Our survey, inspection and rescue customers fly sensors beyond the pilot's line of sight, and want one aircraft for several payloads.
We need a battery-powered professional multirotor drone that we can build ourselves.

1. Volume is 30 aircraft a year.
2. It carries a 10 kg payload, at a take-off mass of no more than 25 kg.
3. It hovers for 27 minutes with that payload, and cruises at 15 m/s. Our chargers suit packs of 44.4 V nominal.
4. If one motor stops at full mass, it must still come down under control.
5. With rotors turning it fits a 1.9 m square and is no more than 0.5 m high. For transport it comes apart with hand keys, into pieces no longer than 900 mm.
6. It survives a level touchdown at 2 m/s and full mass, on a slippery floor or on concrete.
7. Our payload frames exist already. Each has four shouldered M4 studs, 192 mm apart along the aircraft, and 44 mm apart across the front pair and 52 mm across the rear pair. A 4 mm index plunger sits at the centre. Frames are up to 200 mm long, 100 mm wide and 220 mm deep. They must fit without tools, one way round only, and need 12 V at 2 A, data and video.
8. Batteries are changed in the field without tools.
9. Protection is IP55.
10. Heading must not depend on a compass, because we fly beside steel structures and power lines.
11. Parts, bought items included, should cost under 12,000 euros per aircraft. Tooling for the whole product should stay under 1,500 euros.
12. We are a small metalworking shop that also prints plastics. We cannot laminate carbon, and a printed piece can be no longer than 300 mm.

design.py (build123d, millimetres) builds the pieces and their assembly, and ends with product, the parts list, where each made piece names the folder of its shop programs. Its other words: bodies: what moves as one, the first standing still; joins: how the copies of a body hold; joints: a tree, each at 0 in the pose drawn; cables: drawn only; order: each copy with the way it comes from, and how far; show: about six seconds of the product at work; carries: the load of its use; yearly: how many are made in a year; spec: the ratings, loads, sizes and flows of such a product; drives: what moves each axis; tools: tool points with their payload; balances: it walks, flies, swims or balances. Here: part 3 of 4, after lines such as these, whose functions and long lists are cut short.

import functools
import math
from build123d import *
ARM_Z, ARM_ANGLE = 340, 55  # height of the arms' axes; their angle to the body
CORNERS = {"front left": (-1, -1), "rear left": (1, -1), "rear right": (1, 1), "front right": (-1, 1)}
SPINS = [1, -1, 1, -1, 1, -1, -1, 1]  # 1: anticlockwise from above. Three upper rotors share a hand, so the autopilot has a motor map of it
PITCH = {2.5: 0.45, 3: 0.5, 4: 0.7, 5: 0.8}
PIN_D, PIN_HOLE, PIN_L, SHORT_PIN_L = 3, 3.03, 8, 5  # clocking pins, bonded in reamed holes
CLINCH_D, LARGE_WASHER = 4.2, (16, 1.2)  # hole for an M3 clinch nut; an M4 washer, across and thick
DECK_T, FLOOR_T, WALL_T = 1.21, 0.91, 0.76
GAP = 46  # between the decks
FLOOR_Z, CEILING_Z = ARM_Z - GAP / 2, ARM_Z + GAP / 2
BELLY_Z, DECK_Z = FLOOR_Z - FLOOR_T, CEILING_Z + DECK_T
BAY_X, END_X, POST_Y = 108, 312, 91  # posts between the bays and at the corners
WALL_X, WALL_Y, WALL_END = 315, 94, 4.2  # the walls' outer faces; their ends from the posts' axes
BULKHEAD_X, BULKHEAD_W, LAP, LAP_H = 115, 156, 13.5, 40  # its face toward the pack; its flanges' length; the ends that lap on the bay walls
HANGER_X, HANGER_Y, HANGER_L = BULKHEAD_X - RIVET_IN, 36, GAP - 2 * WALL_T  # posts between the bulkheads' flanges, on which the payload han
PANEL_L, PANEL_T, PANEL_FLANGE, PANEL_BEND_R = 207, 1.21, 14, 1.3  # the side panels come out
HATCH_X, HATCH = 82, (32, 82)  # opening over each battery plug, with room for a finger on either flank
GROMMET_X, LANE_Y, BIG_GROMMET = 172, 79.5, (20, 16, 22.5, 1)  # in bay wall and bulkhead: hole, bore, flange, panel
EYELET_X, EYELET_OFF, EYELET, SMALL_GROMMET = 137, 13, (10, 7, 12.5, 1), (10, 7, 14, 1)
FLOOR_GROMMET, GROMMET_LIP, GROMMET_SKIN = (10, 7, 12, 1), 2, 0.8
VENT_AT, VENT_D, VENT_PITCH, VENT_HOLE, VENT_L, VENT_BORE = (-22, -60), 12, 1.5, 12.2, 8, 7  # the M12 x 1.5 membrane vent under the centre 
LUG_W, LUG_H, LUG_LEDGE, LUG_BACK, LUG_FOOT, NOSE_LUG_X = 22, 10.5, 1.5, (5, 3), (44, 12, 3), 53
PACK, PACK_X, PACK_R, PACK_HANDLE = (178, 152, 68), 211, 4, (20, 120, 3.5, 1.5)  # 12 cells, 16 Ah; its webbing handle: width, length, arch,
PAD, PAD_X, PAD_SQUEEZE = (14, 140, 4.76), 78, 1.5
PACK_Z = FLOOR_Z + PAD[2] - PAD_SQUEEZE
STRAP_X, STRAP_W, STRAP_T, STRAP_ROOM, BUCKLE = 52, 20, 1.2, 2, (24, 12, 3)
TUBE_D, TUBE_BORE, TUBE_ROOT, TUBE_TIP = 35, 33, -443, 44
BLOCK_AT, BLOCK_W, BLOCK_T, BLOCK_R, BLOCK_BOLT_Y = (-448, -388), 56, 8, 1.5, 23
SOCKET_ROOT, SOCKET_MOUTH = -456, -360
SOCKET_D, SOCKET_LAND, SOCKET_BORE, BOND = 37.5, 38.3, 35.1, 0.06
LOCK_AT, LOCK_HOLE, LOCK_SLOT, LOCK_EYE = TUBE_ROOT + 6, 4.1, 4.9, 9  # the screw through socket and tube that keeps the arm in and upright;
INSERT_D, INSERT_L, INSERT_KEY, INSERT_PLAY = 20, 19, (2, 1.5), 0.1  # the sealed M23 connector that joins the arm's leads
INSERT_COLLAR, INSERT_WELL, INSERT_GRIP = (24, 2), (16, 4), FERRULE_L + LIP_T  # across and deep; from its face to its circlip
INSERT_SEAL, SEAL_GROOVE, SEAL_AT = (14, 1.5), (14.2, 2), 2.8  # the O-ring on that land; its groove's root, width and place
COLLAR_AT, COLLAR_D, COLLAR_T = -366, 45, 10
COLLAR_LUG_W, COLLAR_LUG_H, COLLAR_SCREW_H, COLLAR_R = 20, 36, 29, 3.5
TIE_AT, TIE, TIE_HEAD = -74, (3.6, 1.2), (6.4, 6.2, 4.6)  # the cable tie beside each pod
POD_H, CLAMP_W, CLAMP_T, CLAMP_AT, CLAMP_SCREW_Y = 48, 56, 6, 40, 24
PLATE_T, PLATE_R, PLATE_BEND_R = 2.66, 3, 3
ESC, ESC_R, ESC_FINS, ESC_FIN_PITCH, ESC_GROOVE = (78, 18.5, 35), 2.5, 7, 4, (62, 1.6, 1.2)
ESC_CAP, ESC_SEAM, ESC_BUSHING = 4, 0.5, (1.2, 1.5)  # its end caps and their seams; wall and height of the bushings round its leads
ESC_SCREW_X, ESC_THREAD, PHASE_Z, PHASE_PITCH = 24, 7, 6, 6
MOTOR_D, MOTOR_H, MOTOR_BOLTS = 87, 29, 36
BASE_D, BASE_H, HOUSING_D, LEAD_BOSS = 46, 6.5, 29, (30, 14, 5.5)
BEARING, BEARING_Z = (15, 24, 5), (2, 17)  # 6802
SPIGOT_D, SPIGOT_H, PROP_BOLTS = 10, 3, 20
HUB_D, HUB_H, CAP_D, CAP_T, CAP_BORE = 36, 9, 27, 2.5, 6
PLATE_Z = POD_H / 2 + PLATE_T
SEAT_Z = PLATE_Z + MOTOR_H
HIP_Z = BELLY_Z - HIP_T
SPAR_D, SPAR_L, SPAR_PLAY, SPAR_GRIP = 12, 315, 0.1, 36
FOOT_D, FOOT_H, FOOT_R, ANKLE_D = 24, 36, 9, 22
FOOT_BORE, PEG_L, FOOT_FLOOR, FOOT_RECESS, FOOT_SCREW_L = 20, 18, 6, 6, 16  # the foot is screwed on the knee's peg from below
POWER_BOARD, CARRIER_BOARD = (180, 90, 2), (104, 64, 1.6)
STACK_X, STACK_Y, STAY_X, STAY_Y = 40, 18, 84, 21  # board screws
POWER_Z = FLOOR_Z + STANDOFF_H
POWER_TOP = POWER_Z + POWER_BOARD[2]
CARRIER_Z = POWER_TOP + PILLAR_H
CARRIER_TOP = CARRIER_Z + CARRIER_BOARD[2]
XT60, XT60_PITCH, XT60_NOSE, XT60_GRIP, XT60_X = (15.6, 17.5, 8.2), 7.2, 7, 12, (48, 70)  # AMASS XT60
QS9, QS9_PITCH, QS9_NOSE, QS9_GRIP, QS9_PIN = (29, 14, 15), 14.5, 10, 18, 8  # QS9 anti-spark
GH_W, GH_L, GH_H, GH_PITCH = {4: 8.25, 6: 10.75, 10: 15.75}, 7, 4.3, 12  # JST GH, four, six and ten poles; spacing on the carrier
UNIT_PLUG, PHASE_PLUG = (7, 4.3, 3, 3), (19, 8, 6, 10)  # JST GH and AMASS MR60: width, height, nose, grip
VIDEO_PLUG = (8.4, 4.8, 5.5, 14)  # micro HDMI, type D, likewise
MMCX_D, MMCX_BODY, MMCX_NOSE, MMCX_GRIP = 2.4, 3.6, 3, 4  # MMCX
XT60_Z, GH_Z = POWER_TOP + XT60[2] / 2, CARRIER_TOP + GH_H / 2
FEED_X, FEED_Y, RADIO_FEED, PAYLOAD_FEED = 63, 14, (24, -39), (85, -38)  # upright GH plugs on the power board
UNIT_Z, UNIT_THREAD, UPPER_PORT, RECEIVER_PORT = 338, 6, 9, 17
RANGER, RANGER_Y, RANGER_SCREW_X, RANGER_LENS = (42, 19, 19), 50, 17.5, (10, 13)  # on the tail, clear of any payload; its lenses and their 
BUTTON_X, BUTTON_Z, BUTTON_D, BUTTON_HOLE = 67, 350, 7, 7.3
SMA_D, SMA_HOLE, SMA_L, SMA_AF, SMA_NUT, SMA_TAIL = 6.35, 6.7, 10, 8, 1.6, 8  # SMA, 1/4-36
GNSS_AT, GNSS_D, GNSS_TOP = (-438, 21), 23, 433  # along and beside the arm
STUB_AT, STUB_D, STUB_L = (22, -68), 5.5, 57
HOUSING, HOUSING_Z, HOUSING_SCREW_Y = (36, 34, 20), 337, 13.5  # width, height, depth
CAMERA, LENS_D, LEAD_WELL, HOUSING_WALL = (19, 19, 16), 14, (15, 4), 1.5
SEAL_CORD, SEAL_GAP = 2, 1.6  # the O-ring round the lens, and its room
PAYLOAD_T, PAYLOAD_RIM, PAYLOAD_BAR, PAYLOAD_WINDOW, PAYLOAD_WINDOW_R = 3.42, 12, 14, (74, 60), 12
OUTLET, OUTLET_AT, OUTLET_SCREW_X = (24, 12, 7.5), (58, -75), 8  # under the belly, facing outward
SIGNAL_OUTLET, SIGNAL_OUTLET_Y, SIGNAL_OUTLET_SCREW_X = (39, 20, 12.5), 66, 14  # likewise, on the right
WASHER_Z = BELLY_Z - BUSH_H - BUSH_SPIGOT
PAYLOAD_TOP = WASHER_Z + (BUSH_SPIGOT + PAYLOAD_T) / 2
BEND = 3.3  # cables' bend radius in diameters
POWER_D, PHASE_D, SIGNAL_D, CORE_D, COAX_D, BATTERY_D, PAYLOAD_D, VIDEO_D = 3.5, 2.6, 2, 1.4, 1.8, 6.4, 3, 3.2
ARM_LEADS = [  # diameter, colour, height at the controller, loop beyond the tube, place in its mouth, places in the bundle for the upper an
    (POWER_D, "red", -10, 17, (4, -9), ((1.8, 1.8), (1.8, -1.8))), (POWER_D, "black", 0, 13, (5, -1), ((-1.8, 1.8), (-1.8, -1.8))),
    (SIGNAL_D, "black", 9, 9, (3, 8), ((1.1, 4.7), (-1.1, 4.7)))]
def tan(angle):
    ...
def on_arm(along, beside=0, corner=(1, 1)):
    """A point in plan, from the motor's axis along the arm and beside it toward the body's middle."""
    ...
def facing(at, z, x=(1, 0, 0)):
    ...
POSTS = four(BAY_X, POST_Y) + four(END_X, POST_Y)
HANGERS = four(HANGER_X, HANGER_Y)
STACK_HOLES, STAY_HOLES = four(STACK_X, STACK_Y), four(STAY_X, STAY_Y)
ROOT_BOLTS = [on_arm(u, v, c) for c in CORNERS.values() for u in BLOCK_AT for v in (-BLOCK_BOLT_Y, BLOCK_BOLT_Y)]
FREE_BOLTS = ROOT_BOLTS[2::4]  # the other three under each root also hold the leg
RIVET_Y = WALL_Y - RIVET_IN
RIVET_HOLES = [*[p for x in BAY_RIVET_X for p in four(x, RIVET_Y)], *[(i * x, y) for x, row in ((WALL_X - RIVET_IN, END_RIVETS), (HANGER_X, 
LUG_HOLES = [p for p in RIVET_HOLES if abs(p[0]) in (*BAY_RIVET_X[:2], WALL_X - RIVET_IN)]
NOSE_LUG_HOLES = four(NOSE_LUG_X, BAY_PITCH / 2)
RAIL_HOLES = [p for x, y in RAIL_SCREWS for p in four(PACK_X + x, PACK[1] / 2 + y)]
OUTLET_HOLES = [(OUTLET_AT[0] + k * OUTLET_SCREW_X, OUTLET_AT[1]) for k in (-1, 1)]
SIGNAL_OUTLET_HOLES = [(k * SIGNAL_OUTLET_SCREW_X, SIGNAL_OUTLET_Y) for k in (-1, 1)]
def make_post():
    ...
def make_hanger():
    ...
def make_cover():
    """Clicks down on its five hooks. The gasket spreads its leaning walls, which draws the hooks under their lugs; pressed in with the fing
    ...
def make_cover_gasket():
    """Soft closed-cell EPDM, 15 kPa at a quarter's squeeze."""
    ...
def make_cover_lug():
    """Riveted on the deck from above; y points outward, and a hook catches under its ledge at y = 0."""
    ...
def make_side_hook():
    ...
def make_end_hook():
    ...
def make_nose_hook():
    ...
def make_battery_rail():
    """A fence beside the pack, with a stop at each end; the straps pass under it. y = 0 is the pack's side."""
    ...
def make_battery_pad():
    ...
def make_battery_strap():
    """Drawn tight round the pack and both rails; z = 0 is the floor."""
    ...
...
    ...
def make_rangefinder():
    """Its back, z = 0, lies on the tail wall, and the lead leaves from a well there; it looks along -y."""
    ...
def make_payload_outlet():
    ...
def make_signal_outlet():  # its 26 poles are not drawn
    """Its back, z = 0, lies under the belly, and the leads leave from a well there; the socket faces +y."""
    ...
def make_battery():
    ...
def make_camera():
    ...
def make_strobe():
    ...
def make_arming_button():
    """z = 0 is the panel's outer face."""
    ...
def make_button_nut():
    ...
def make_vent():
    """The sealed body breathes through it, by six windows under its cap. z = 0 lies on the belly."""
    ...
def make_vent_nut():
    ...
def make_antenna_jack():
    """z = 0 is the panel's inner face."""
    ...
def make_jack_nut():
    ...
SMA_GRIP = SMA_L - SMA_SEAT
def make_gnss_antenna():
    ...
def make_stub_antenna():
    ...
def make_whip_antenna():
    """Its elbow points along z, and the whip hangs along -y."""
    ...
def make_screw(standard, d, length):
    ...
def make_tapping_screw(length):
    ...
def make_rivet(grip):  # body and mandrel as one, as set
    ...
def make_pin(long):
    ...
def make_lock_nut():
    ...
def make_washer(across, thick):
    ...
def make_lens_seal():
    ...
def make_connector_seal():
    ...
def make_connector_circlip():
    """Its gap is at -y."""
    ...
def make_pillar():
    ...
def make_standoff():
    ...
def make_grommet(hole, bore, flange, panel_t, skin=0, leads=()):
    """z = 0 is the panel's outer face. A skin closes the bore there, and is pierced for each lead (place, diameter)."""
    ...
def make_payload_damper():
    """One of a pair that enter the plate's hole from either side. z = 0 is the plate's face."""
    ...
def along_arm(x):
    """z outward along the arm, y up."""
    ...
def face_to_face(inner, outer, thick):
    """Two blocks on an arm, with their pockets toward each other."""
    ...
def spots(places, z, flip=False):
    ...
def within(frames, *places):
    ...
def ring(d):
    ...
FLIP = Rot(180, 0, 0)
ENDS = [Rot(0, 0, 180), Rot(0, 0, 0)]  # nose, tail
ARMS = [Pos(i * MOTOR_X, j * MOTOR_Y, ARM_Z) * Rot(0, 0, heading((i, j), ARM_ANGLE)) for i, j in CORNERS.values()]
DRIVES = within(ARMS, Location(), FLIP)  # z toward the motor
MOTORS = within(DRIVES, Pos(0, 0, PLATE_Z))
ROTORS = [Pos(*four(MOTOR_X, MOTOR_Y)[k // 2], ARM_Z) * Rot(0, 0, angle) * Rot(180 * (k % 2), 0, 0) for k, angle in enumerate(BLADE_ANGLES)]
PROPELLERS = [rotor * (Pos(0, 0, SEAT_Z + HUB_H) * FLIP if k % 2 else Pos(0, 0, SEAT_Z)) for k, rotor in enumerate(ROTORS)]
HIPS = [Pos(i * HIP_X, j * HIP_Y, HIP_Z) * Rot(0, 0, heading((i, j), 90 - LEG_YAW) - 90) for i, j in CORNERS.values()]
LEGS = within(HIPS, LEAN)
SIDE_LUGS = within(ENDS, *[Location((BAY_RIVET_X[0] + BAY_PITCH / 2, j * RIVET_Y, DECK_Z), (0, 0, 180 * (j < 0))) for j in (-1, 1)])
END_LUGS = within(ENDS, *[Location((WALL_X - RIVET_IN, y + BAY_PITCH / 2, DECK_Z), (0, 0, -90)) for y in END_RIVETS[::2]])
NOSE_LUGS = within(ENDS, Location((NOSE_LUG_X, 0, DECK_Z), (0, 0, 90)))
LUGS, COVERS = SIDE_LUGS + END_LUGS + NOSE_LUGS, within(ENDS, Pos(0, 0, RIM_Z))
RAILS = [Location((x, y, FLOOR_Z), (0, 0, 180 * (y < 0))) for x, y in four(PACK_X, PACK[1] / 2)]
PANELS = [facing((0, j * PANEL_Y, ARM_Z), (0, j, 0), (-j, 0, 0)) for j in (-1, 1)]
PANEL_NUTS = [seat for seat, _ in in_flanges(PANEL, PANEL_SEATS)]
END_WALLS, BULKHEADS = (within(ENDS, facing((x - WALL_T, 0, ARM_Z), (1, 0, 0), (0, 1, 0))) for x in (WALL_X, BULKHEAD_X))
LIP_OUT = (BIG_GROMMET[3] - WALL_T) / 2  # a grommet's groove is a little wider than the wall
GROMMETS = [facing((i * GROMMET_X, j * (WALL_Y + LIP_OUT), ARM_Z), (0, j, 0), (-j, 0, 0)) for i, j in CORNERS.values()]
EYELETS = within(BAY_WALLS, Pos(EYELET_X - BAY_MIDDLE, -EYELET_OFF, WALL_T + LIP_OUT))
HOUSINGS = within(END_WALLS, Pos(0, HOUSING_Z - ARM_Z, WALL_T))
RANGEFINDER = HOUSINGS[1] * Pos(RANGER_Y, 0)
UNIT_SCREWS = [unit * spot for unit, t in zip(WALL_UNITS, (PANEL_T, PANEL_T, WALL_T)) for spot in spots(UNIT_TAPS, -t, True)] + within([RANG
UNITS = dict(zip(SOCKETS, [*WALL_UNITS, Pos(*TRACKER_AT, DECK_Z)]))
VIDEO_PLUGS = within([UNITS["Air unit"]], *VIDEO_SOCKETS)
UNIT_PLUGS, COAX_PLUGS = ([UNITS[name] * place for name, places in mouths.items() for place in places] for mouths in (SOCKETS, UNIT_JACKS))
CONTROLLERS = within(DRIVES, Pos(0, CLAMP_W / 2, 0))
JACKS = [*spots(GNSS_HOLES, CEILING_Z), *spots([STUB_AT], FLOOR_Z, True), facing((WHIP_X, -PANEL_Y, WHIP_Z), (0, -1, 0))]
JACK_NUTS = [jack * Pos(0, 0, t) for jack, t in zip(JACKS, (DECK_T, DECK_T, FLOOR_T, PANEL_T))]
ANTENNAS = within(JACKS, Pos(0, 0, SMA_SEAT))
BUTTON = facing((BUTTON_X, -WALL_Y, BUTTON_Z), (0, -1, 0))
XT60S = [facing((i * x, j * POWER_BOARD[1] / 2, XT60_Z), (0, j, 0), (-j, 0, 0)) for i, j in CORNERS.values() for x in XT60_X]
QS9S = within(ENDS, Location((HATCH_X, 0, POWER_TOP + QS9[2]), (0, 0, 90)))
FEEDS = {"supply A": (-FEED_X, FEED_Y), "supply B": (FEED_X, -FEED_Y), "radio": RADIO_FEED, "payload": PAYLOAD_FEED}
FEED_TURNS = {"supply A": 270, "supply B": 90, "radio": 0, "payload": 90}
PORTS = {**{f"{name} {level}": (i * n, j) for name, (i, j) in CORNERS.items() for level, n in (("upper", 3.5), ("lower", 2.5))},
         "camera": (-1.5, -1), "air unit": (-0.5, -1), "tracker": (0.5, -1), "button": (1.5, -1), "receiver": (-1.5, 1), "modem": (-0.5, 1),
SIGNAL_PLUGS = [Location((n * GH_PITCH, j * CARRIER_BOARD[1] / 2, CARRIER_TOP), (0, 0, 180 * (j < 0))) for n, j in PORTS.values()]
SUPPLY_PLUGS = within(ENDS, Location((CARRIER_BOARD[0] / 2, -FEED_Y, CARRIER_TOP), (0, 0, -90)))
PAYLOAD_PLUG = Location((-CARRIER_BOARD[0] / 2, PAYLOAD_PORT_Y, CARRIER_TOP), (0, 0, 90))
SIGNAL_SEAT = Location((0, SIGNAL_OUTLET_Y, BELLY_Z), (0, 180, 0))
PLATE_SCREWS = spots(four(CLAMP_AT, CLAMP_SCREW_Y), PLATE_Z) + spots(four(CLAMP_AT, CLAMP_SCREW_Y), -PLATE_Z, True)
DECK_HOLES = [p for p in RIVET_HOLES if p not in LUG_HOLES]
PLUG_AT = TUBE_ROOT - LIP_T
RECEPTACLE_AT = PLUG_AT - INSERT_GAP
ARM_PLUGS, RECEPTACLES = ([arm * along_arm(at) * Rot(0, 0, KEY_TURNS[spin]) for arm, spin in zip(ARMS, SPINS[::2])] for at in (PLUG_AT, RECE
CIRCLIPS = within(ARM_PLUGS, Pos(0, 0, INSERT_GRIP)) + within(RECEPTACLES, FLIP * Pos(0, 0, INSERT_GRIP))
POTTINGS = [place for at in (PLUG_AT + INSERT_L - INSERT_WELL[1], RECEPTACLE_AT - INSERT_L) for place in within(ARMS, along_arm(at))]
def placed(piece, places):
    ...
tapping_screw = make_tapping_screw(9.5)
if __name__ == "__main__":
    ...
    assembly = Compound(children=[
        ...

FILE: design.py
        *placed(make_post(), spots(POSTS, FLOOR_Z)),  # Post
        *placed(make_hanger(), spots(HANGERS, FLOOR_Z + WALL_T)),  # Hanger
        *placed(make_screw("ISO7380", 4, 8), spots(POSTS, BELLY_Z, True) + spots(POSTS + HANGERS, DECK_Z)),  # Deck screw
        *placed(make_grommet(*BIG_GROMMET, GROMMET_SKIN, [(place, row[0]) for row in ARM_LEADS for place in row[-1]]), GROMMETS),  # Arm grommet
        *placed(make_grommet(*BIG_GROMMET), within(BULKHEADS, *[Pos(k * LANE_Y, 0, WALL_T + LIP_OUT) for k in (-1, 1)])),  # Bulkhead grommet
        *placed(make_grommet(*EYELET, GROMMET_SKIN, [((0, 0), COAX_D)]), EYELETS[::2]),  # Coax grommet
        EYELETS[1] * make_grommet(*EYELET, GROMMET_SKIN, [((0, 0), PAYLOAD_D)]),  # Payload grommet-1
        EYELETS[3] * make_grommet(*EYELET, GROMMET_SKIN),  # Blind grommet-1
        *placed(make_cover(), COVERS),  # Cover
        *placed(make_cover_gasket(), within(ENDS, Pos(0, 0, DECK_Z))),  # Cover gasket
        *placed(make_cover_lug(), LUGS),  # Cover lug
        *placed(make_rivet(LUG_FOOT[2] + DECK_T + WALL_T), spots(LUG_HOLES, DECK_Z + LUG_FOOT[2])),  # Lug rivet
        *placed(make_rivet(LUG_FOOT[2] + DECK_T), spots(NOSE_LUG_HOLES, DECK_Z + LUG_FOOT[2])),  # Nose rivet
        *placed(make_side_hook(), SIDE_LUGS),  # Side hook
        *placed(make_end_hook(), END_LUGS),  # End hook
        *placed(make_nose_hook(), NOSE_LUGS),  # Nose hook
        *placed(make_battery_rail(), RAILS),  # Battery rail
        *placed(tapping_screw, spots(RAIL_HOLES, BELLY_Z, True)),  # Rail screw
        *placed(make_battery_pad(), within(ENDS, *[Pos(PACK_X + k * PAD_X, 0, FLOOR_Z) for k in (-1, 1)])),  # Battery pad
        *placed(make_battery(), within(ENDS, Pos(PACK_X, 0, PACK_Z))),  # Battery
        *placed(make_battery_strap(), within(ENDS, *[Pos(PACK_X + k * STRAP_X, 0, FLOOR_Z) for k in (-1, 1)])),  # Battery strap
        *placed(make_housing(), HOUSINGS),  # Housing
        *placed(tapping_screw, within(HOUSINGS, *spots([(-HOUSING_SCREW_Y, 0), (HOUSING_SCREW_Y, 0)], -WALL_T, True))),  # Housing screw
        HOUSINGS[0] * make_camera(),  # Camera-1
        HOUSINGS[1] * make_strobe(),  # Strobe-1
        *placed(make_lens_seal(), within(HOUSINGS, Pos(0, 0, CAMERA[2] + SEAL_GAP / 2))),  # Lens seal
        *placed(make_grommet(*SMALL_GROMMET), within([*HOUSINGS, RANGEFINDER], Pos(0, 0, LIP_OUT))),  # End grommet
        SIGNAL_SEAT * Pos(0, 0, (FLOOR_GROMMET[3] - FLOOR_T) / 2) * make_grommet(*FLOOR_GROMMET),  # Floor grommet-1
        Pos(*VENT_AT, BELLY_Z) * FLIP * make_vent(),  # Vent-1
        Pos(*VENT_AT, FLOOR_Z) * make_vent_nut(),  # Vent nut-1
        *placed(make_payload_bush(), spots(HANGERS, BELLY_Z)),  # Payload bush
        *placed(make_payload_damper(), spots(HANGERS, PAYLOAD_TOP) + spots(HANGERS, PAYLOAD_TOP - PAYLOAD_T, True)),  # Payload damper
        Pos(0, 0, PAYLOAD_TOP - PAYLOAD_T) * make_payload_plate(),  # Payload plate-1
        *placed(make_washer(*LARGE_WASHER), spots(HANGERS, WASHER_Z, True)),  # Payload washer
        *placed(make_screw("ISO7380", 4, 25), spots(HANGERS, WASHER_Z - LARGE_WASHER[1], True)),  # Payload screw
        Location((*OUTLET_AT, BELLY_Z), (0, 180, 0)) * make_payload_outlet(),  # Payload outlet-1
        SIGNAL_SEAT * make_signal_outlet(),  # Signal outlet-1
        *placed(make_screw("ISO7380", 3, 6), spots(OUTLET_HOLES + SIGNAL_OUTLET_HOLES, FLOOR_Z)),  # Outlet screw
        *placed(make_root_block(), within(ARMS, *face_to_face(*BLOCK_AT, BLOCK_T))),  # Root block
        *placed(make_screw("ISO7380", 4, 8), spots(FREE_BOLTS, BELLY_Z, True) + spots(ROOT_BOLTS, DECK_Z)),  # Root bolt
        *placed(make_pin(PIN_L), within(ARMS, Pos(BLOCK_AT[0], 0, GAP / 2 - PIN_L), *[Pos(k * CLAMP_AT, 0, POD_H / 2 - PIN_L) for k in (-1, 1)])),  # Clocking pin
        *placed(make_pin(SHORT_PIN_L), within(ARMS, Pos(BLOCK_AT[1], 0, GAP / 2 - SHORT_PIN_L))),  # Block pin
        *placed(make_insert_holder(), within(ARMS, along_arm(SOCKET_ROOT))),  # Insert holder
        *placed(make_arm_receptacle(), RECEPTACLES),  # Arm receptacle
        *placed(make_arm_plug(), ARM_PLUGS),  # Arm plug
        *placed(make_connector_seal(), within(RECEPTACLES, Pos(0, 0, SEAL_AT))),  # Connector seal
        *placed(make_connector_circlip(), CIRCLIPS),  # Connector circlip
        *placed(make_lead_potting(), POTTINGS),  # Lead potting
        *placed(make_cable_tie(), within(ARMS, along_arm(TIE_AT))),  # Cable tie
        *placed(make_arm_socket(), within(ARMS, along_arm(SOCKET_ROOT))),  # Arm socket
        *placed(make_arm_collar(), within(ARMS, along_arm(COLLAR_AT - COLLAR_T / 2))),  # Arm collar

        *placed(make_screw("ISO4762", 5, 20), within(ARMS, facing((COLLAR_AT, COLLAR_LUG_W / 2, -COLLAR_SCREW_H), (0, 1, 0)))),  # Collar screw
        *placed(make_screw("ISO4762", 4, 8), within(ARMS, Pos(LOCK_AT, 0, SOCKET_LAND / 2))),  # Lock screw
        *placed(make_arm_tube(), within(ARMS, along_arm(TUBE_ROOT))),  # Arm tube
        *placed(make_arm_ferrule(), within(ARMS, along_arm(TUBE_ROOT))),  # Arm ferrule
        *placed(make_tube_sleeve(), within(ARMS, along_arm(TUBE_TIP))),  # Tube sleeve
        *placed(make_pod_clamp(), within(ARMS, *face_to_face(-CLAMP_AT, CLAMP_AT, CLAMP_T))),  # Pod clamp
        *placed(make_motor_plate(), within(DRIVES, Pos(0, 0, POD_H / 2))),  # Motor plate
        *placed(make_screw("ISO4762", 3, 8), within(ARMS, *PLATE_SCREWS)),  # Plate screw
        *placed(make_speed_controller(), CONTROLLERS),  # Speed controller
        *placed(make_phase_plug(), within(CONTROLLERS, PHASE_SOCKET)),  # Phase plug
        *placed(make_screw("ISO7380", 3, 8), within(DRIVES, *[facing((k * ESC_SCREW_X, CLAMP_W / 2 - PLATE_T, 0), (0, -1, 0)) for k in (-1, 1)])),  # Controller screw
        *placed(make_motor_base(), MOTORS),  # Motor base
        *placed(make_motor_stator(), MOTORS),  # Motor stator
        *placed(make_motor_winding(), MOTORS),  # Motor winding
        *placed(make_motor_bearing(), within(MOTORS, *[Pos(0, 0, z) for z in BEARING_Z])),  # Motor bearing
        *placed(make_motor_magnets(), within(ROTORS, Pos(0, 0, PLATE_Z))),  # Motor magnets
        *placed(make_motor_bell(), within(ROTORS, Pos(0, 0, PLATE_Z))),  # Motor bell
        *placed(make_screw("ISO7380", 4, 10), within(within(DRIVES, Pos(0, 0, POD_H / 2) * FLIP), *ring(MOTOR_BOLTS))),  # Motor screw
        *placed(make_anticlockwise_propeller(), [p for p, spin in zip(PROPELLERS, SPINS) if spin > 0]),  # Anticlockwise propeller
        *placed(make_clockwise_propeller(), [p for p, spin in zip(PROPELLERS, SPINS) if spin < 0]),  # Clockwise propeller
        *placed(make_propeller_cap(), within(ROTORS, Pos(0, 0, SEAT_Z + HUB_H))),  # Propeller cap
        *placed(make_screw("ISO4762", 3, 16), within(within(ROTORS, Pos(0, 0, SEAT_Z + HUB_H + CAP_T)), *ring(PROP_BOLTS))),  # Propeller screw
        *placed(make_leg_socket(), HIPS[::2]),  # Leg socket
        *placed(make_mirrored_leg_socket(), HIPS[1::2]),  # Mirrored leg socket
        *placed(make_screw("ISO7380", 4, 14), spots(HIP_BOLTS, HIP_Z, True)),  # Hip screw
        *placed(make_leg_spar(), LEGS),  # Leg spar
        *placed(make_leg(), LEGS),  # Leg
        *placed(make_knee(), LEGS),  # Knee
        *placed(make_foot(), within(LEGS, ANKLE * Pos(0, 0, -FOOT_H))),  # Foot
        *placed(make_tapping_screw(FOOT_SCREW_L), within(LEGS, ANKLE * Pos(0, 0, -PEG_L - FOOT_FLOOR) * FLIP)),  # Foot screw
        *placed(make_standoff(), spots(STACK_HOLES + STAY_HOLES, POWER_Z, True)),  # Standoff
        *placed(make_screw("ISO7380", 3, 5), spots(STACK_HOLES + STAY_HOLES, BELLY_Z, True)),  # Standoff screw
        Pos(0, 0, POWER_Z) * make_power_board(),  # Power board-1
        *placed(make_pillar(), spots(STACK_HOLES, POWER_TOP)),  # Pillar
        Pos(0, 0, CARRIER_Z) * make_carrier_board(),  # Carrier board-1
        *placed(make_lock_nut(), spots(STAY_HOLES, POWER_TOP)),  # Board nut
        *placed(make_screw("ISO7380", 3, 6), spots(STACK_HOLES, CARRIER_TOP)),  # Board screw
        *placed(make_controller_socket(), XT60S),  # Controller socket
        *placed(make_controller_plug(), XT60S),  # Controller plug
        *placed(make_battery_socket(), QS9S),  # Battery socket
        *placed(make_battery_plug(), QS9S),  # Battery plug
        *placed(make_feed_plug(), [Location((*at, POWER_TOP), (0, 0, FEED_TURNS[name])) for name, at in FEEDS.items()]),  # Feed plug
        *placed(make_signal_plug(), SIGNAL_PLUGS),  # Signal plug
        *placed(make_supply_plug(), SUPPLY_PLUGS),  # Supply plug
        PAYLOAD_PLUG * make_payload_plug(),  # Payload plug-1
        Pos(0, 0, CARRIER_TOP) * make_autopilot(),  # Autopilot-1
        *placed(make_screw("ISO7380", 2.5, 6), spots(AUTOPILOT_HOLES, CARRIER_Z, True)),  # Autopilot screw
        UNITS["Air unit"] * make_air_unit(),  # Air unit-1
        UNITS["Modem"] * make_modem(),  # Modem-1
        UNITS["GNSS receiver"] * make_gnss_receiver(),  # GNSS receiver-1
        RANGEFINDER * make_rangefinder(),  # Rangefinder-1
        *placed(make_screw("ISO7380", 3, 6), UNIT_SCREWS),  # Unit screw
        UNITS["Tracker"] * make_tracker(),  # Tracker-1
        *placed(make_unit_plug(), UNIT_PLUGS),  # Unit plug
        *placed(make_video_plug(), VIDEO_PLUGS),  # Video plug
        *placed(make_coax_plug(), COAX_PLUGS),  # Coax plug
        BUTTON * make_arming_button(),  # Arming button-1
        BUTTON * Pos(0, 0, -PANEL_T - 2) * make_button_nut(),  # Button nut-1
        *placed(make_antenna_jack(), JACKS),  # Antenna jack
        *placed(make_jack_nut(), JACK_NUTS),  # Jack nut
        *placed(make_gnss_antenna(), ANTENNAS[:2]),  # GNSS antenna
        ANTENNAS[2] * make_stub_antenna(),  # Stub antenna-1
        ANTENNAS[3] * make_whip_antenna(),  # Whip antenna-1
    ])


# ================================================================ cables
def lead(d, colour, points):
    """A cable along straight runs between the points, with each corner rounded."""
    points = [Vector(p) for p in points]
    ways = [(b - a).normalized() for a, b in zip(points, points[1:])]
    through = [["frame", points[0], ways[0]]]
    for corner, a, b in zip(points[1:], ways, ways[1:]):
        reach = max(BEND * d * tan(a.get_angle(b) / 2), d)
        through += [["frame", corner - a * reach, a], ["frame", corner + b * reach, b]]
    return {"d": d, "finish": f"{colour} rubber", "through": through + [["frame", points[-1], ways[-1]]]}


def pair(points, across=(1, 0, 0)):  # a module's four wires as two: supply and return, each twisted with a data wire
    points = [Vector(p) for p in points]
    ways = [(b - a).normalized() for a, b in zip(points, points[1:])]
    side = Vector(across) * (CORE_D / 2 + 0.1)
    offsets = [side]
    for a, b in zip(ways, ways[1:]):
        offsets.append(side - a * (side.dot(a + b) / a.dot(a + b)))
        side = offsets[-1] - b * offsets[-1].dot(b)
    return [lead(CORE_D, colour, [p + o * k for p, o in zip(points, offsets + [side])]) for colour, k in (("red", 1), ("black", -1))]


def seen(frame, *points):
    return [(frame * Pos(p)).position for p in points]


def port(name, out, z=GH_Z):
    """The last two points of a lead that comes to one of the carrier's ports from so far out."""
    n, side = PORTS[name]
    edge = CARRIER_BOARD[1] / 2 + 2
    return [(n * GH_PITCH, side * (edge + out), z), (n * GH_PITCH, side * edge, z)]


def feed(name, z):
    """The first two points of a lead that rises from an upright plug."""
    return [(*FEEDS[name], POWER_TOP + GH_L), (*FEEDS[name], z)]


def leaving(plug, out, grip=UNIT_PLUG[3]):
    """The first two points of a lead that runs so far straight out of a unit's plug."""
    return seen(plug, (0, 0, grip), (0, 0, grip + out))


ESC_Y = CLAMP_W / 2 + ESC[1] / 2
BUNDLE_Y, RUN_Y, RUN_Z = LANE_Y + 3.5, RIVET_Y, FLOOR_Z + 10.5  # an arm's leads in the bulkhead; the light leads beside a pack
PLUG_Y = POWER_BOARD[1] / 2 + XT60_GRIP
HIGH_Z, CROSS_Y = CEILING_Z - 10, 60  # where light leads cross the centre bay
LOOP_Z, LOOP_L = CEILING_Z - 2.6, 26  # slack under the upper deck, by which a side panel comes out with its units plugged in
AIR_POWER, AIR_DATA, MODEM_DATA, RECEIVER_DATA, TRACKER_DATA = UNIT_PLUGS
AIR_COAX, MODEM_COAX, *GNSS_COAX = COAX_PLUGS
AIR_OUT, BUTTON_OUT = leaving(AIR_POWER, 7), leaving(BUTTON * FLIP, 12, 12)


def through_bulkhead(corner, y, z):
    """Two points on the way from a battery bay into the centre bay."""
    return [(corner[0] * x, corner[1] * y, z) for x in (BULKHEAD_X + 10, BULKHEAD_X - 12)]


def arm_leads(k):
    """Supply, return and signal of controller k: through the tube to the arm's plug, and from its receptacle to the boards. Then its motor's three phases."""
    name, (i, j) = list(CORNERS.items())[k // 2]
    arm, drive, lower = ARMS[k // 2], DRIVES[k], k % 2
    side, well = 1 - 2 * lower, INSERT_L - INSERT_WELL[1]
    found = []
    for d, colour, start, loop, mouth, places in ARM_LEADS:
        beside, z = places[lower][0], ARM_Z + places[lower][1]
        points = seen(drive, (ESC[0] / 2 + ESC_BUSHING[1], ESC_Y, start), (TUBE_TIP + loop, ESC_Y, start)) + seen(arm, *[(x, side * mouth[0], mouth[1]) for x in (TUBE_TIP + loop, -TUBE_TIP)])
        found.append(lead(d, colour, points + [(*on_arm(u, beside, (i, j)), z) for u in (SOCKET_MOUTH, PLUG_AT + well)]))
        (x0, y0), x1 = on_arm(RECEPTACLE_AT - well, beside), GROMMET_X - beside
        points = [(i * x, j * y, z) for x, y in ((x0, y0), (x1, y0 - (x0 - x1) * tan(ARM_ANGLE)), (x1, BUNDLE_Y + 1.2 + beside), (EYELET_X + 10, BUNDLE_Y + 1.2 + beside))]
        points += through_bulkhead((i, j), BUNDLE_Y + beside, z)
        if d == SIGNAL_D:
            points += port(f"{name} {('upper', 'lower')[lower]}", 14 + 8 * lower)
        else:
            x = i * XT60_X[lower] + j * XT60_PITCH / 2 * (-1 if colour == "red" else 1)
            points += [(x, j * (PLUG_Y + 18 + (XT60_X[lower] - abs(x)) * 0.6 - 2 * side), XT60_Z), (x, j * PLUG_Y, XT60_Z)]
        found.append(lead(d, colour, points))
    for n in (-1, 0, 1):
        loop, y, low, z = -TUBE_TIP - 19 + 3 * n, 4 * n, PHASE_Z + n * PHASE_PITCH, PLATE_Z + LEAD_BOSS[2] / 2
        found.append(lead(PHASE_D, "black", seen(drive, (-ESC[0] / 2 - PHASE_PLUG[3], ESC_Y, low), (loop, ESC_Y, low), (loop, y, z), (-LEAD_BOSS[0], y, z))))
    return found


def battery_leads(k):
    z, top = PACK_Z + PACK[2] - 7, POWER_TOP + QS9[2] + QS9_GRIP
    return [lead(BATTERY_D, colour, [(k * (PACK_X - PACK[0] / 2), y, z), (k * HATCH_X, y, z), (k * HATCH_X, y, top)]) for colour, y in (("red", k * QS9_PITCH / 2), ("black", -k * QS9_PITCH / 2))]


def gnss_lead(k):
    """From the antenna on the ear, in through the small grommet."""
    z, eyelet, (end, turn) = CEILING_Z - SMA_TAIL - 7, ARM_Z + EYELET_OFF, leaving(GNSS_COAX[k > 0], 6, MMCX_GRIP)
    start = [(*on_arm(*GNSS_AT, (k, k)), h) for h in (CEILING_Z - SMA_TAIL, z)] + [(*on_arm(GNSS_AT[0], GNSS_AT[1] + 14, (k, k)), z)]
    inward = [(k * EYELET_X, k * y, eyelet) for y in (WALL_Y + 9, BUNDLE_Y)] + through_bulkhead((k, k), LANE_Y, ARM_Z + 6.5)
    across = [(HATCH_X - 20, HANGER_Y + 16, HIGH_Z + 4), (20 - HATCH_X, HANGER_Y + 12, HIGH_Z + 4)] * (k > 0)
    return lead(COAX_D, "black", [*start, *inward, *across, turn + (0, k * 25, 0), turn, end])


def bay_run(k, start_y, lift, beside, gate):
    """The way from a unit on an end wall, along the bay beside the pack, and through the bulkhead at gate."""
    x, high, y = k * (END_X - 7), HOUSING_Z + lift, k * (RUN_Y + beside)
    return [(k * (WALL_X + LEAD_WELL[1]), start_y, high), (x, start_y, high), (x, k * BUNDLE_Y, high), (k * (END_X - 35), y, RUN_Z), (k * (EYELET_X + 12), y, RUN_Z),
            *through_bulkhead((k, k), LANE_Y + gate, ARM_Z - 5.3)]


def loop(at, y0, y1, reach):
    """Up from a point, along the upper deck's underside and back, to come down again at y1."""
    x, _, z = at
    return [(x, y0, z), (x, y0, LOOP_Z), (x + reach, y0, LOOP_Z), (x + reach, y1, LOOP_Z), (x, y1, LOOP_Z)]


def data_lead(plug, name):
    """From a unit on a side panel to its port, with slack."""
    (start, turn), (drop, end) = leaving(plug, 7), port(name, 20)
    return [start, *loop(turn, turn.Y, drop[1], -LOOP_L), drop, end]


def payload_lead():
    """Out through the small grommet, and round the deck's edge to the outlet."""
    x, y, z, eyelet, out = OUTLET_AT[0] + OUTLET[0] / 2, OUTLET_AT[1], BELLY_Z - OUTLET[2] / 2, ARM_Z - EYELET_OFF, -WALL_Y - 16
    centre = through_bulkhead((1, -1), LANE_Y + 1, ARM_Z - 5.5)[1]
    return lead(PAYLOAD_D, "orange", [*feed("payload", ARM_Z + 10), (HATCH_X + 6, 14 - LANE_Y, ARM_Z + 2), (BAY_X - 10, *centre[1:]), (BULKHEAD_X + 5, *centre[1:]), (EYELET_X, centre[1], eyelet),
                                      (EYELET_X, out, eyelet), (BAY_X + 4, out, eyelet), (BAY_X - 2, out + 4, BELLY_Z - 12), (HATCH_X + 8, y, z), (x, y, z)])


def signal_outlet_leads():
    """The payload's data lead from the carrier, and its video lead from the air unit, side by side through the floor's grommet."""
    def down(x, z):
        return [(x, SIGNAL_OUTLET_Y, z), (x, SIGNAL_OUTLET_Y, BELLY_Z - LEAD_WELL[1])]

    apart, lane, low, high = VIDEO_D / 2 + 0.1, -FEED_X - 8, GH_Z - 5, HIGH_Z - 3
    data = [*seen(PAYLOAD_PLUG, (0, 2, GH_H / 2), (0, 13, GH_H / 2)), (lane, STACK_X, low), *down(-apart, low)]
    video = [*leaving(VIDEO_PLUGS[1], 10, VIDEO_PLUG[3]), (lane, -POWER_BOARD[1] / 2, high - 5), (5 - STACK_X, -GH_PITCH, high), (-STAY_Y, POWER_BOARD[1] / 2, high), *down(apart, high - 2)]
    return [lead(PAYLOAD_D, "black", data), lead(VIDEO_D, "black", video)]


CABLES = [
    *[c for k in range(8) for c in arm_leads(k)],
    *battery_leads(-1), *battery_leads(1), gnss_lead(-1), gnss_lead(1), payload_lead(), *signal_outlet_leads(),
    *[lead(SIGNAL_D, "red", [*feed(name, GH_Z), (k * (CARRIER_BOARD[0] / 2 + 2), -k * FEED_Y, GH_Z)]) for name, k in (("supply A", -1), ("supply B", 1))],
    lead(SIGNAL_D, "red", [AIR_OUT[0], *loop(AIR_OUT[1], AIR_OUT[1].Y, RADIO_FEED[1], 1.6 * LOOP_L)[:-1], *reversed(feed("radio", LOOP_Z))]),
    lead(SIGNAL_D, "black", data_lead(AIR_DATA, "air unit")),
    *pair(data_lead(MODEM_DATA, "modem")),
    *pair([BUTTON_OUT[0], *loop(BUTTON_OUT[1], BUTTON_OUT[1].Y, 2 - CROSS_Y, LOOP_L), (STACK_X, -CROSS_Y - 6, HIGH_Z - 3), *port("button", 24)]),
    *pair([*leaving(RECEIVER_DATA, 14), (-FEED_X - 8, CROSS_Y - 2, HIGH_Z - 7), (-STACK_X + 8, CROSS_Y - 6, HIGH_Z - 7), *port("receiver", 12)], (0, 1, 0)),
    *pair([*leaving(TRACKER_DATA, 6), (HATCH_X - 6, -HANGER_Y + 1, HIGH_Z + 2), (HATCH_X - 26, -CROSS_Y + 12, HIGH_Z), (GH_PITCH * 2, 2 - CROSS_Y, HIGH_Z), *port("tracker", 12)]),
    lead(COAX_D, "black", [*leaving(AIR_COAX, 22, MMCX_GRIP), (STUB_AT[0], -PLUG_Y + 5, UNIT_Z - 5), (*STUB_AT, UNIT_Z - 5), (*STUB_AT, FLOOR_Z + SMA_TAIL)]),
    lead(COAX_D, "black", [*leaving(JACKS[3] * FLIP, 20, SMA_TAIL), *[(-STACK_X - 4, y, LOOP_Z) for y in (-PLUG_Y, -HANGER_Y)], (-FEED_X, -STAY_Y - 4, HIGH_Z + 2),
                           *reversed(leaving(MODEM_COAX, 22, MMCX_GRIP))]),
    lead(VIDEO_D, "black", [*bay_run(-1, 0, -1.6, 1, 2.8), (-HATCH_X, -RUN_Y, RUN_Z + 2), *reversed(leaving(VIDEO_PLUGS[0], 12, VIDEO_PLUG[3]))]),
    *pair([*bay_run(-1, 0, 1.7, -2, -0.7), (-FEED_X - 4, -CROSS_Y - 8, HIGH_Z - 3), (-STACK_X, -CROSS_Y - 6, HIGH_Z), *port("camera", 20)], (0, 0, 1)),
    *pair([*bay_run(1, 0, 1.7, 1, 2.8), (STACK_X + 10, RUN_Y - 4, RUN_Z + 2), (STACK_X - 6, CROSS_Y + 8, GH_Z + 4), *port("strobe", 16)], (0, 0, 1)),
    *pair([*bay_run(1, RANGER_Y, -1.7, -2, -0.7), (FEED_X, CROSS_Y + 8, HIGH_Z - 3), (GH_PITCH * 2, CROSS_Y + 2, HIGH_Z - 5), *port("rangefinder", 12)], (0, 0, 1)),
]


# ================================================================ product
def made(name, material, finish):
    return {name: {"folder": name.lower().replace(" ", "_"), "material": material, "finish": finish}}


def bought(name, what, material, finish, grams, **more):
    return {name: {"bought": what, "material": material, "finish": finish, "grams": grams, **more}}


def standard(name, what, finish="stainless steel"):
    return {name: {"bought": what, "finish": finish}}


def thread(d, z0, z1, at=(0, 0), male=False, pitch=None):
    return {"male": male, "d": d, "pitch": pitch or PITCH[d], "from": [*at, z0], "to": [*at, z1]}


def taps(places, d=3):
    return [thread(d, 0, UNIT_THREAD, p) for p in places]


def circle(d):
    return [tuple(place.position)[:2] for place in ring(d)]


def copies(name, count, group=0):
    """The names of a piece's copies, or of one group of so many."""
    return [f"{name}-{group * count + n + 1}" for n in range(count)]


def way(frame, direction):
    return (frame * Pos(direction)).position - frame.position


def put(names, direction=None, travel=30, frame=Location()):
    return {"put": names, "from": way(frame, direction), "travel": travel} if direction else {"put": names}


def group(name, *steps):
    return {"group": name, "steps": list(steps)}


UP, DOWN, OUT, IN, LEFT, RIGHT = (0, 0, 1), (0, 0, -1), (1, 0, 0), (-1, 0, 0), (0, -1, 0), (0, 1, 0)
HIP_NAMES = [f"{('Leg', 'Mirrored leg')[k % 2]} socket-{k // 2 + 1}" for k in range(4)]
HOOKS = [("Side hook", 2), ("End hook", 2), ("Nose hook", 1)]  # in each cover
HOOK_NAMES = [hook for kind, count in HOOKS for hook in copies(kind, 2 * count)]
ROTOR_NAMES = [f"{corner} {level}" for corner in CORNERS for level in ("upper", "lower")]
PROPELLER_NAMES = [f"{'Anticlockwise' if spin > 0 else 'Clockwise'} propeller-{SPINS[:k + 1].count(spin)}" for k, spin in enumerate(SPINS)]
CARRIER_PLUGS = copies("Signal plug", len(PORTS)) + copies("Supply plug", 2) + ["Payload plug-1"]
PLUGGED = [(f"{kind} plug-{n + 1}", unit) for kind, mouths in (("Unit", SOCKETS), ("Coax", UNIT_JACKS)) for n, unit in enumerate(name for name in mouths for _ in mouths[name])]
MOTOR = "brushless outrunner motor 8110, 100 KV, 48 V, 31 A, 1500 W, with two sealed 6802 bearings"
INSERT = "M23 blind-mate connector, keyed, with collar and potting well, IP67 when mated, 4 power poles 30 A, 45 A peak, and 4 signal poles"
RIVET, LONG_RIVET = (f"domed blind rivet 3 x {long} to ISO 15977, aluminium with steel mandrel, for {grip} mm" for long, grip in ((6, "1.5 to 3.5"), (8, "3.5 to 5")))
MEMBRANE = "rubber grommet with a skin, for a 10 mm hole, 1 mm panel"
BLACK, BRIGHT, NYLON, GREY, DARK_SCREW = "black anodised", "aluminium", "#2a2932 plastic", "#d5dde3 plastic", "blackened steel"
SMA_PITCH = 25.4 / 36
SMA_FEMALE = [thread(SMA_D, 0, SMA_GRIP, pitch=SMA_PITCH)]


def plug_steps(unit):
    return [put([plug], UP, 6, place) for (plug, owner), place in zip(PLUGGED, UNIT_PLUGS + COAX_PLUGS) if owner == unit]


def drive_steps(k):
    drive = DRIVES[k]
    motor = [f"Motor {part}-{k + 1}" for part in ("base", "stator", "winding", "magnets", "bell")] + copies("Motor bearing", 2, k)
    return group(f"drive {k + 1}", put([f"Motor plate-{k + 1}"]), put([f"Speed controller-{k + 1}"], RIGHT, 30, drive), put(copies("Controller screw", 2, k), LEFT, 20, drive),
                 put(motor, UP, 20, drive), put(copies("Motor screw", 4, k), DOWN, 55, drive), put([f"Phase plug-{k + 1}"], IN, 15, drive))


def arm_steps(k):
    arm, n, plate_screws, pins = ARMS[k], k + 1, copies("Plate screw", len(PLATE_SCREWS), k), copies("Clocking pin", 3, k)[1:]
    return [drive_steps(2 * k), drive_steps(2 * k + 1),
            group(f"plug {n}", put([f"Arm ferrule-{n}"]), put([f"Arm plug-{n}"], IN, 25, arm), put([f"Connector circlip-{n}"], OUT, 15, arm), {"put": [f"Lead potting-{n}"], "in_place": "poured"}),
            group(f"arm {n}", put([f"Arm tube-{n}"]), put([f"Tube sleeve-{n}"], OUT, 20, arm), put(copies("Pod clamp", 2, k), OUT, 100, arm), put(pins, UP, 15),
                  put([f"@drive {2 * k + 1}"], UP, 50, arm), put([f"@drive {2 * k + 2}"], DOWN, 60, arm), put(plate_screws[:4], UP, 60, arm), put(plate_screws[4:], DOWN, 60, arm),
                  put([f"@plug {n}"], IN, 30, arm), {"put": [f"Cable tie-{n}"], "in_place": "tied"}),
            put([f"@arm {n}"], OUT, 110, arm), put([f"Lock screw-{n}"], UP, 15), put([f"Collar screw-{n}"], RIGHT, 40, arm)]


def root_steps(k):
    arm, n = ARMS[k], k + 1
    return [group(f"receptacle {n}", put([f"Insert holder-{n}"]), put([f"Arm receptacle-{n}"], OUT, 25, arm), put([f"Connector circlip-{n + 4}"], IN, 15, arm),
                  put([f"Connector seal-{n}"], OUT, 15, arm), {"put": [f"Lead potting-{n + 4}"], "in_place": "poured"}),
            group(f"root {n}", put([f"Arm socket-{n}"]), put([f"@receptacle {n}"], OUT, 110, arm), put([f"Root block-{2 * k + 1}"], IN, 25, arm),
                  put([f"Root block-{2 * k + 2}"], OUT, 45, arm), put([f"Clocking pin-{3 * k + 1}", f"Block pin-{n}"], UP, 15), put([f"Arm collar-{n}"], OUT, 20, arm)),
            put([f"@root {n}"], UP, 70), put([f"Root bolt-{n}"], DOWN, 15), put([HIP_NAMES[k]], DOWN, 20), put(copies("Hip screw", 3, k), DOWN, 20)]


def leg_steps(k):
    n = k + 1
    return [put([f"Leg spar-{n}"], DOWN, 60, LEGS[k]), group(f"leg {n}", put([f"Leg-{n}"]), put([f"Knee-{n}"], DOWN, 20, LEGS[k]), put([f"Foot-{n}"], DOWN, 30), put([f"Foot screw-{n}"], DOWN, 35)),
            put([f"@leg {n}"], DOWN, SPAR_L + 20, LEGS[k])]


def bulkhead_steps(k):
    n, end = k + 1, ENDS[k]
    receiver = [put(["GNSS receiver-1"], OUT, 20), put(copies("Unit screw", 2, 2), IN, 15), *plug_steps("GNSS receiver")] * (k == 0)
    return [group(f"bulkhead {n}", put([f"Bulkhead-{n}"]), put(copies("Bulkhead grommet", 2, k), IN, 10, end), *receiver),
            put([f"@bulkhead {n}"], UP, 60), put([f"Hanger-{m}" for m in ((1, 4), (2, 3))[k]], IN, 20, end)]


def bay_wall_steps(k):
    n, outward = k + 1, (0, list(CORNERS.values())[k][1], 0)
    small = ("Coax grommet-1", "Payload grommet-1", "Coax grommet-2", "Blind grommet-1")[k]
    return [group(f"bay wall {n}", put([f"Bay wall-{n}"]), put([f"Arm grommet-{n}", small], outward, 10)), put([f"@bay wall {n}"], outward, 25),
            put(copies("Wall rivet", 3, (1, 2, 3, 0)[k]), outward, 15)]


def panel_nut_steps(k):
    return [put([name], UP, 10, PANELS[k] * seat) for name, seat in zip(copies("Panel nut", len(PANEL_NUTS), k), PANEL_NUTS)]


def end_wall_steps(k):
    n, end = k + 1, ENDS[k]
    outside = [f"End grommet-{n}", ("Camera-1", "Strobe-1")[k], f"Lens seal-{n}", f"Housing-{n}"] + ["End grommet-3", "Rangefinder-1"] * k
    return [group(f"end wall {n}", put([("End wall-1", "Tail wall-1")[k]]), *[put([name], OUT, 30, end) for name in outside], put(copies("Housing screw", 2, k) + copies("Unit screw", 2, 3) * k, IN, 20, end)),
            put([f"@end wall {n}"], UP, 60)]


def cover_hooks(k):
    return [hook for kind, count in HOOKS for hook in copies(kind, count, k)]


def cover_steps(k):
    n = k + 1
    return [group(f"cover {n}", put([f"Cover-{n}"]), put(cover_hooks(k), DOWN, 30)), put([f"@cover {n}"], UP, 60)]


ORDER = [
    put(["Lower deck-1"]), put(copies("Post", 8), UP, 20), put(copies("Deck screw", 8), DOWN, 20),
    *[step for k in range(2) for step in bulkhead_steps(k)], *[step for k in range(4) for step in bay_wall_steps(k)], *[step for k in range(2) for step in end_wall_steps(k)],
    put(copies("Floor rivet", len(RIVET_HOLES)), DOWN, 15),
    put(["Floor grommet-1"], DOWN, 10), put(["Payload outlet-1", "Signal outlet-1"], DOWN, 15), put(copies("Outlet screw", 4), UP, 15), put(["Antenna jack-3"], UP, 50), put(["Jack nut-3"], DOWN, 15),
    put(["Vent-1"], DOWN, 15), put(["Vent nut-1"], UP, 15),
    put(copies("Battery rail", 2), RIGHT, 20), put(copies("Battery rail", 2, 1), LEFT, 20), put(copies("Rail screw", len(RAIL_HOLES)), DOWN, 15), put(copies("Battery pad", 4), UP, 50),
    # Each root brings its receptacle's leads, which are laid through the split grommets while the frame is open, and end in plugs.
    *[step for k in range(4) for step in root_steps(k)],
    group("upper deck", put(["Upper deck-1"]), put(copies("Antenna jack", 2), DOWN, 20), put(copies("Jack nut", 2), UP, 15)),
    put(["@upper deck"], UP, 30), put(copies("Deck screw", 20)[8:] + copies("Root bolt", 20)[4:], UP, 20), put(copies("Deck rivet", len(DECK_HOLES)), UP, 15),
    put(copies("Cover lug", len(LUGS)), UP, 30), put(copies("Lug rivet", len(LUG_HOLES)) + copies("Nose rivet", len(NOSE_LUG_HOLES)), UP, 15),
    put(copies("Cover gasket", 2) + ["Tracker-1"], UP, 30), *plug_steps("Tracker"),
    # Boards and radios go in from the sides, and each arm plugs into its receptacle; they come out the same way. The frame opens again when its rivets are drilled out.
    group("carrier", put(["Carrier board-1"]), put(CARRIER_PLUGS + ["Autopilot-1"], UP, 20), put(copies("Autopilot screw", 4), DOWN, 15)),
    group("board stack", put(["Power board-1"]), put(copies("Controller socket", 8) + copies("Battery socket", 2) + copies("Feed plug", 4), UP, 20),
          put(copies("Standoff", 8), DOWN, 15), put(copies("Board nut", 4) + copies("Pillar", 4), UP, 20), put(["@carrier"], UP, 20), put(copies("Board screw", 4), UP, 30)),
    put(["@board stack"], RIGHT, 150), put(copies("Standoff screw", 8), DOWN, 25),
    group("payload plate", put(["Payload plate-1"]), put(copies("Payload damper", 4), UP, 15), put(copies("Payload damper", 4, 1), DOWN, 15), put(copies("Payload bush", 4), UP, 15)),
    put(["@payload plate"], DOWN, 30), put(copies("Payload washer", 4), DOWN, 10), put(copies("Payload screw", 4), DOWN, 30),
    put(copies("Controller plug", 4), LEFT, 15), put(copies("Controller plug", 4, 1), RIGHT, 15),
    group("left panel", put(["Left panel-1"]), *panel_nut_steps(0), put(["Antenna jack-4"], RIGHT, 20), put(["Jack nut-4", "Arming button-1"], LEFT, 20), put(["Button nut-1"], RIGHT, 20),
          put(["Air unit-1"], RIGHT, 20), put(copies("Unit screw", 2), LEFT, 15), *plug_steps("Air unit"), put(copies("Video plug", 2), UP, 10, VIDEO_PLUGS[0])),
    group("right panel", put(["Right panel-1"]), *panel_nut_steps(1), put(["Modem-1"], LEFT, 20), put(copies("Unit screw", 2, 1), RIGHT, 15), *plug_steps("Modem")),

    put(["@left panel"], LEFT, 35), put(["@right panel"], RIGHT, 35), put(copies("Panel screw", 8), DOWN, 15), put(copies("Panel screw", 8, 1), UP, 15),
    *[step for k in range(4) for step in leg_steps(k)], *[step for k in range(4) for step in arm_steps(k)],
    put(copies("GNSS antenna", 2), UP, 30), put(["Stub antenna-1"], DOWN, 20), put(["Whip antenna-1"], LEFT, 20),
    *[put(names, UP, 25, ROTORS[k]) for k in range(8) for names in ([PROPELLER_NAMES[k]], [f"Propeller cap-{k + 1}"], copies("Propeller screw", 4, k))],
    # A change of packs needs no tool.
    put(copies("Battery", 2), UP, 90), {"put": copies("Battery strap", 4), "in_place": "threaded"}, put(copies("Battery plug", 2), UP, 50), *cover_steps(0), *cover_steps(1),
]

# Every screw that goes into metal has threadlocker, which is not drawn
JOINS = [
    *[[f"Root block-{k + 1}", f"Arm socket-{k // 2 + 1}", "glue"] for k in range(8)],
    *[[f"Pod clamp-{k + 1}", f"Arm tube-{k // 2 + 1}", "glue"] for k in range(8)],
    *[[pin, block, "glue"] for k in range(4) for pin, block in zip([f"Block pin-{k + 1}", *copies("Clocking pin", 3, k)], copies("Root block", 2, k)[::-1] + copies("Pod clamp", 2, k))],
    *[[f"{a}-{n}", f"{b}-{n}", how] for n in range(1, 5) for a, b, how in (
        ("Arm ferrule", "Arm tube", "glue"), ("Tube sleeve", "Arm tube", "glue"), ("Insert holder", "Arm socket", "glue"),
        ("Arm grommet", "Bay wall", "snap"), ("Arm collar", "Arm socket", "clamp"), ("Arm socket", "Arm tube", "clamp"), ("Cable tie", "Arm tube", "tie"), ("Knee", "Leg spar", "glue"), ("Leg", "Knee", "glue"))],
    *[[f"{piece}-{n + 1}", half, how] for n, half in enumerate(copies("Arm plug", 4) + copies("Arm receptacle", 4)) for piece, how in (("Connector circlip", "snap"), ("Lead potting", "glue"))],
    *[[f"Leg spar-{k + 1}", name, "glue"] for k, name in enumerate(HIP_NAMES)],
    *[[hook, f"Cover-{k + 1}", "glue"] for k in range(2) for hook in cover_hooks(k)],
    *[[hook, lug, "snap"] for hook, lug in zip(HOOK_NAMES, copies("Cover lug", len(LUGS)))],
    *[[name, "Upper deck-1", "glue"] for name in copies("Cover gasket", 2) + ["Tracker-1"]],  # by adhesive tape
    *[[name, "Lower deck-1", "glue"] for name in copies("Battery pad", 4)],
    *[[f"Battery strap-{k + 1}", f"Battery-{k // 2 + 1}", "tie"] for k in range(4)],
    *[[name, "Power board-1", "solder"] for name in copies("Controller socket", 8) + copies("Battery socket", 2) + copies("Feed plug", 4)],
    *[[name, "Carrier board-1", "solder"] for name in CARRIER_PLUGS],
    # The panel nuts are clinched
    *[[name, f"{side} panel-1", "press"] for k, side in enumerate(("Left", "Right")) for name in copies("Panel nut", len(PANEL_NUTS), k)],
    # The plugs hold by their latches or sprung contacts, and come out by hand
    *[[f"{kind} plug-{n + 1}", f"{kind} socket-{n + 1}", "press"] for kind, count in (("Controller", 8), ("Battery", 2)) for n in range(count)],
    *[[f"Phase plug-{n}", f"Speed controller-{n}", "press"] for n in range(1, 9)],
    *[[plug, f"{unit}-1", "press"] for plug, unit in [*PLUGGED, *[(plug, "Air unit") for plug in copies("Video plug", 2)]]],
]

product = {
    "name": "Hanseatic X825 Mk II coaxial multirotor",
    "yearly": 30,
    "pieces": {  # sheets too large or thin for the tumbler are deburred by hand before anodising
        **made("Lower deck", "aluminium 7075-T6", BLACK), **made("Upper deck", "aluminium 7075-T6", BLACK),
        **made("Left panel", "aluminium 5052-H32", BLACK), **made("Right panel", "aluminium 5052-H32", BLACK),
        **made("Bay wall", "aluminium 5052-H32", BLACK), **made("End wall", "aluminium 5052-H32", BLACK), **made("Tail wall", "aluminium 5052-H32", BLACK), **made("Bulkhead", "aluminium 5052-H32", BLACK),
        **made("Post", "aluminium 6061-T6", BRIGHT), **made("Hanger", "aluminium 6061-T6", BRIGHT), **made("Cover", "ASA", GREY), **made("Cover gasket", "foam", "black foam"),
        **made("Cover lug", "PA12", NYLON), **made("Side hook", "PA12", NYLON), **made("End hook", "PA12", NYLON), **made("Nose hook", "PA12", NYLON),
        **made("Battery rail", "PA12", NYLON), **made("Housing", "PA12", GREY), **made("Battery pad", "foam", "black foam"), **made("Insert holder", "PA12", NYLON),
        **made("Payload plate", "aluminium 7075-T6", BLACK), **made("Payload bush", "aluminium 6061-T6", BLACK),
        **made("Root block", "aluminium 6061-T6", BRIGHT), **made("Arm socket", "aluminium 6061-T6", BLACK), **made("Arm collar", "aluminium 6061-T6", BLACK),
        **made("Arm ferrule", "aluminium 6061-T6", BLACK), **made("Tube sleeve", "PA12", NYLON), **made("Pod clamp", "aluminium 6061-T6", BRIGHT),
        **made("Motor plate", "aluminium 5052-H32", BLACK), **made("Propeller cap", "aluminium 6061-T6", BRIGHT),
        **made("Leg socket", "aluminium 7075-T6", BLACK), **made("Mirrored leg socket", "aluminium 7075-T6", BLACK), **made("Leg", "PA12", NYLON), **made("Knee", "PA12", NYLON),
        **made("Foot", "HDPE", "black plastic"),
        **made("Power board", "FR4", "green"), **made("Carrier board", "FR4", "green"),
        **bought("Arm tube", "carbon fibre tube, roll wrapped, 35 x 33 x 487, outside ground to h9, with three holes drilled in line and a drain opposite", "carbon fibre", "#3a3a40 plastic", 80),
        **bought("Leg spar", "glass fibre rod, pultruded in epoxy, 12 x 315, 40 GPa, 1000 MPa in bending", "glass fibre", "white plastic", 71),
        **bought("Arm plug", f"{INSERT}, with pins", "PA6", "black plastic", 9), **bought("Arm receptacle", f"{INSERT}, with sockets", "PA6", "black plastic", 14),
        **bought("Connector circlip", "shaft circlip DIN 471 20 x 1.2, groove 19 x 1.3", "stainless steel", "stainless steel", 1.31),
        **bought("Lead potting", "polyurethane potting resin, two-part", "resin", "black plastic", 0.8),
        **bought("Battery strap", "hook-and-loop battery strap 20 x 550, with buckle", "fabric", "black fabric", 8, flexible=True),
        **bought("Cable tie", "cable tie 3.6 x 200, black weatherproof nylon, 180 N", "PA6", "black plastic", 0.9, flexible=True),
        **bought("Floor rivet", RIVET, "aluminium", BLACK, 0.3, set=True), **bought("Deck rivet", RIVET, "aluminium", BLACK, 0.3, set=True), **bought("Wall rivet", RIVET, "aluminium", BRIGHT, 0.3, set=True),
        **bought("Lug rivet", LONG_RIVET, "aluminium", BRIGHT, 0.37, set=True), **bought("Nose rivet", LONG_RIVET, "aluminium", BRIGHT, 0.37, set=True),
        **bought("Motor base", MOTOR, "aluminium", BLACK, 38, threads=[thread(4, 0, BASE_H, p) for p in circle(MOTOR_BOLTS)]),
        **bought("Motor stator", MOTOR, "electrical steel", "steel", 62), **bought("Motor winding", MOTOR, "copper", "copper", 46),
        **bought("Motor bearing", MOTOR, "bearing steel", "steel", 7), **bought("Motor magnets", MOTOR, "steel and neodymium", DARK_SCREW, 52),
        **bought("Motor bell", MOTOR, "aluminium", BLACK, 38, threads=[thread(3, MOTOR_H, MOTOR_H - 6, p) for p in circle(PROP_BOLTS)]),
        **bought("Anticlockwise propeller", "carbon propeller 28.2 x 9.2 inch, anticlockwise", "carbon fibre", "#45455a plastic", 72),
        **bought("Clockwise propeller", "carbon propeller 28.2 x 9.2 inch, clockwise", "carbon fibre", "#45455a plastic", 72),
        **bought("Speed controller", "brushless speed controller 12S 60 A, 100 A peak, potted, IP55, set to coast without braking", "aluminium", BRIGHT, 63,
                 threads=[{"male": False, "d": 3, "pitch": PITCH[3], "from": [k * ESC_SCREW_X, 0, 0], "to": [k * ESC_SCREW_X, ESC_THREAD, 0]} for k in (-1, 1)]),
        **bought("Battery", "lithium polymer battery pack 12S 44.4 V 16 Ah, hard case, with carry handle, protection board, fuse and thermistor", "plastic", "dark grey plastic", 3900),
        **bought("Controller socket", "XT60 board socket, right angle, 60 A", "PA6", "yellow plastic", 4), **bought("Controller plug", "XT60 plug, 60 A", "PA6", "yellow plastic", 4),
        **bought("Battery socket", "QS9 anti-spark board socket, 160 A, 300 A peak", "PA6", "black plastic", 15), **bought("Battery plug", "QS9 anti-spark plug, 160 A, 300 A peak", "PA6", "black plastic", 18),
        **bought("Video plug", "micro HDMI plug, type D, 19 poles, on a slim shielded lead", "PVC", "black plastic", 1.5),
        **bought("Signal plug", "JST GH header, side entry, 4 poles, with latched plug", "PA6", "white plastic", 0.4),
        **bought("Supply plug", "JST GH header, side entry, 6 poles, with latched plug", "PA6", "white plastic", 0.5),
        **bought("Payload plug", "JST GH header, side entry, 10 poles, with latched plug", "PA6", "white plastic", 0.8),
        **bought("Feed plug", "JST GH header, top entry, 6 poles, with latched plug", "PA6", "white plastic", 0.5),
        **bought("Unit plug", "JST GH plug, 4 poles, latched", "PA6", "white plastic", 0.2), **bought("Coax plug", "MMCX plug for 1.8 mm coaxial cable", "brass", "brass", 0.4),
        **bought("Phase plug", "MR60 plug, 3 poles, 30 A, 60 A peak", "PA6", "black plastic", 3),
        **bought("Autopilot", "autopilot module with three inertial units on an inner damped mount, 5 V 2.5 W", "aluminium", "orange paint", 35, threads=taps(AUTOPILOT_HOLES, 2.5)),
        **bought("Air unit", "2.4 GHz video and control air unit with two micro HDMI inputs, 12 V 4 W", "aluminium", BLACK, 68, threads=taps(UNIT_TAPS)),
        **bought("Modem", "868 MHz telemetry modem, 5 V 2 W", "aluminium", BLACK, 24, threads=taps(UNIT_TAPS)),
        **bought("GNSS receiver", "two-antenna RTK GNSS receiver, 5 V 0.8 W", "aluminium", BLACK, 22, threads=taps(UNIT_TAPS)),
        **bought("Tracker", "LTE tracker and data module with inner antenna, 5 V 1 W", "ABS", "black plastic", 14),
        **bought("Rangefinder", "laser rangefinder module, sealed, 5 V 0.6 W", "ABS", "black plastic", 16, threads=taps(RANGER_TAPS)),
        **bought("Camera", "HDMI pilot camera module 19 x 19, 5 V 1 W", "ABS", "black plastic", 9),
        **bought("Strobe", "LED strobe module 19 x 19, 5 V 1 W", "PC", "clear", 6),
        **bought("Payload outlet", "payload power socket, keyed, 12 V 2 A", "PA6", "orange plastic", 4, threads=taps(OUTLET_TAPS)),
        **bought("Signal outlet", "D-sub socket, high density, 26 poles, right angle, IP67 open or mated, with potted leads", "PA6", "black plastic", 15, threads=taps(SIGNAL_OUTLET_TAPS)),
        **bought("Arming button", "sealed push button 7 mm, momentary, 24 V 0.5 A", "stainless steel", "stainless steel", 2, threads=[thread(BUTTON_D, 0, -7, male=True, pitch=0.75)]),
        **bought("Button nut", "panel nut M7 x 0.75", "brass", "nickel", 0.5, threads=[thread(BUTTON_D, 0, 2, pitch=0.75)]),
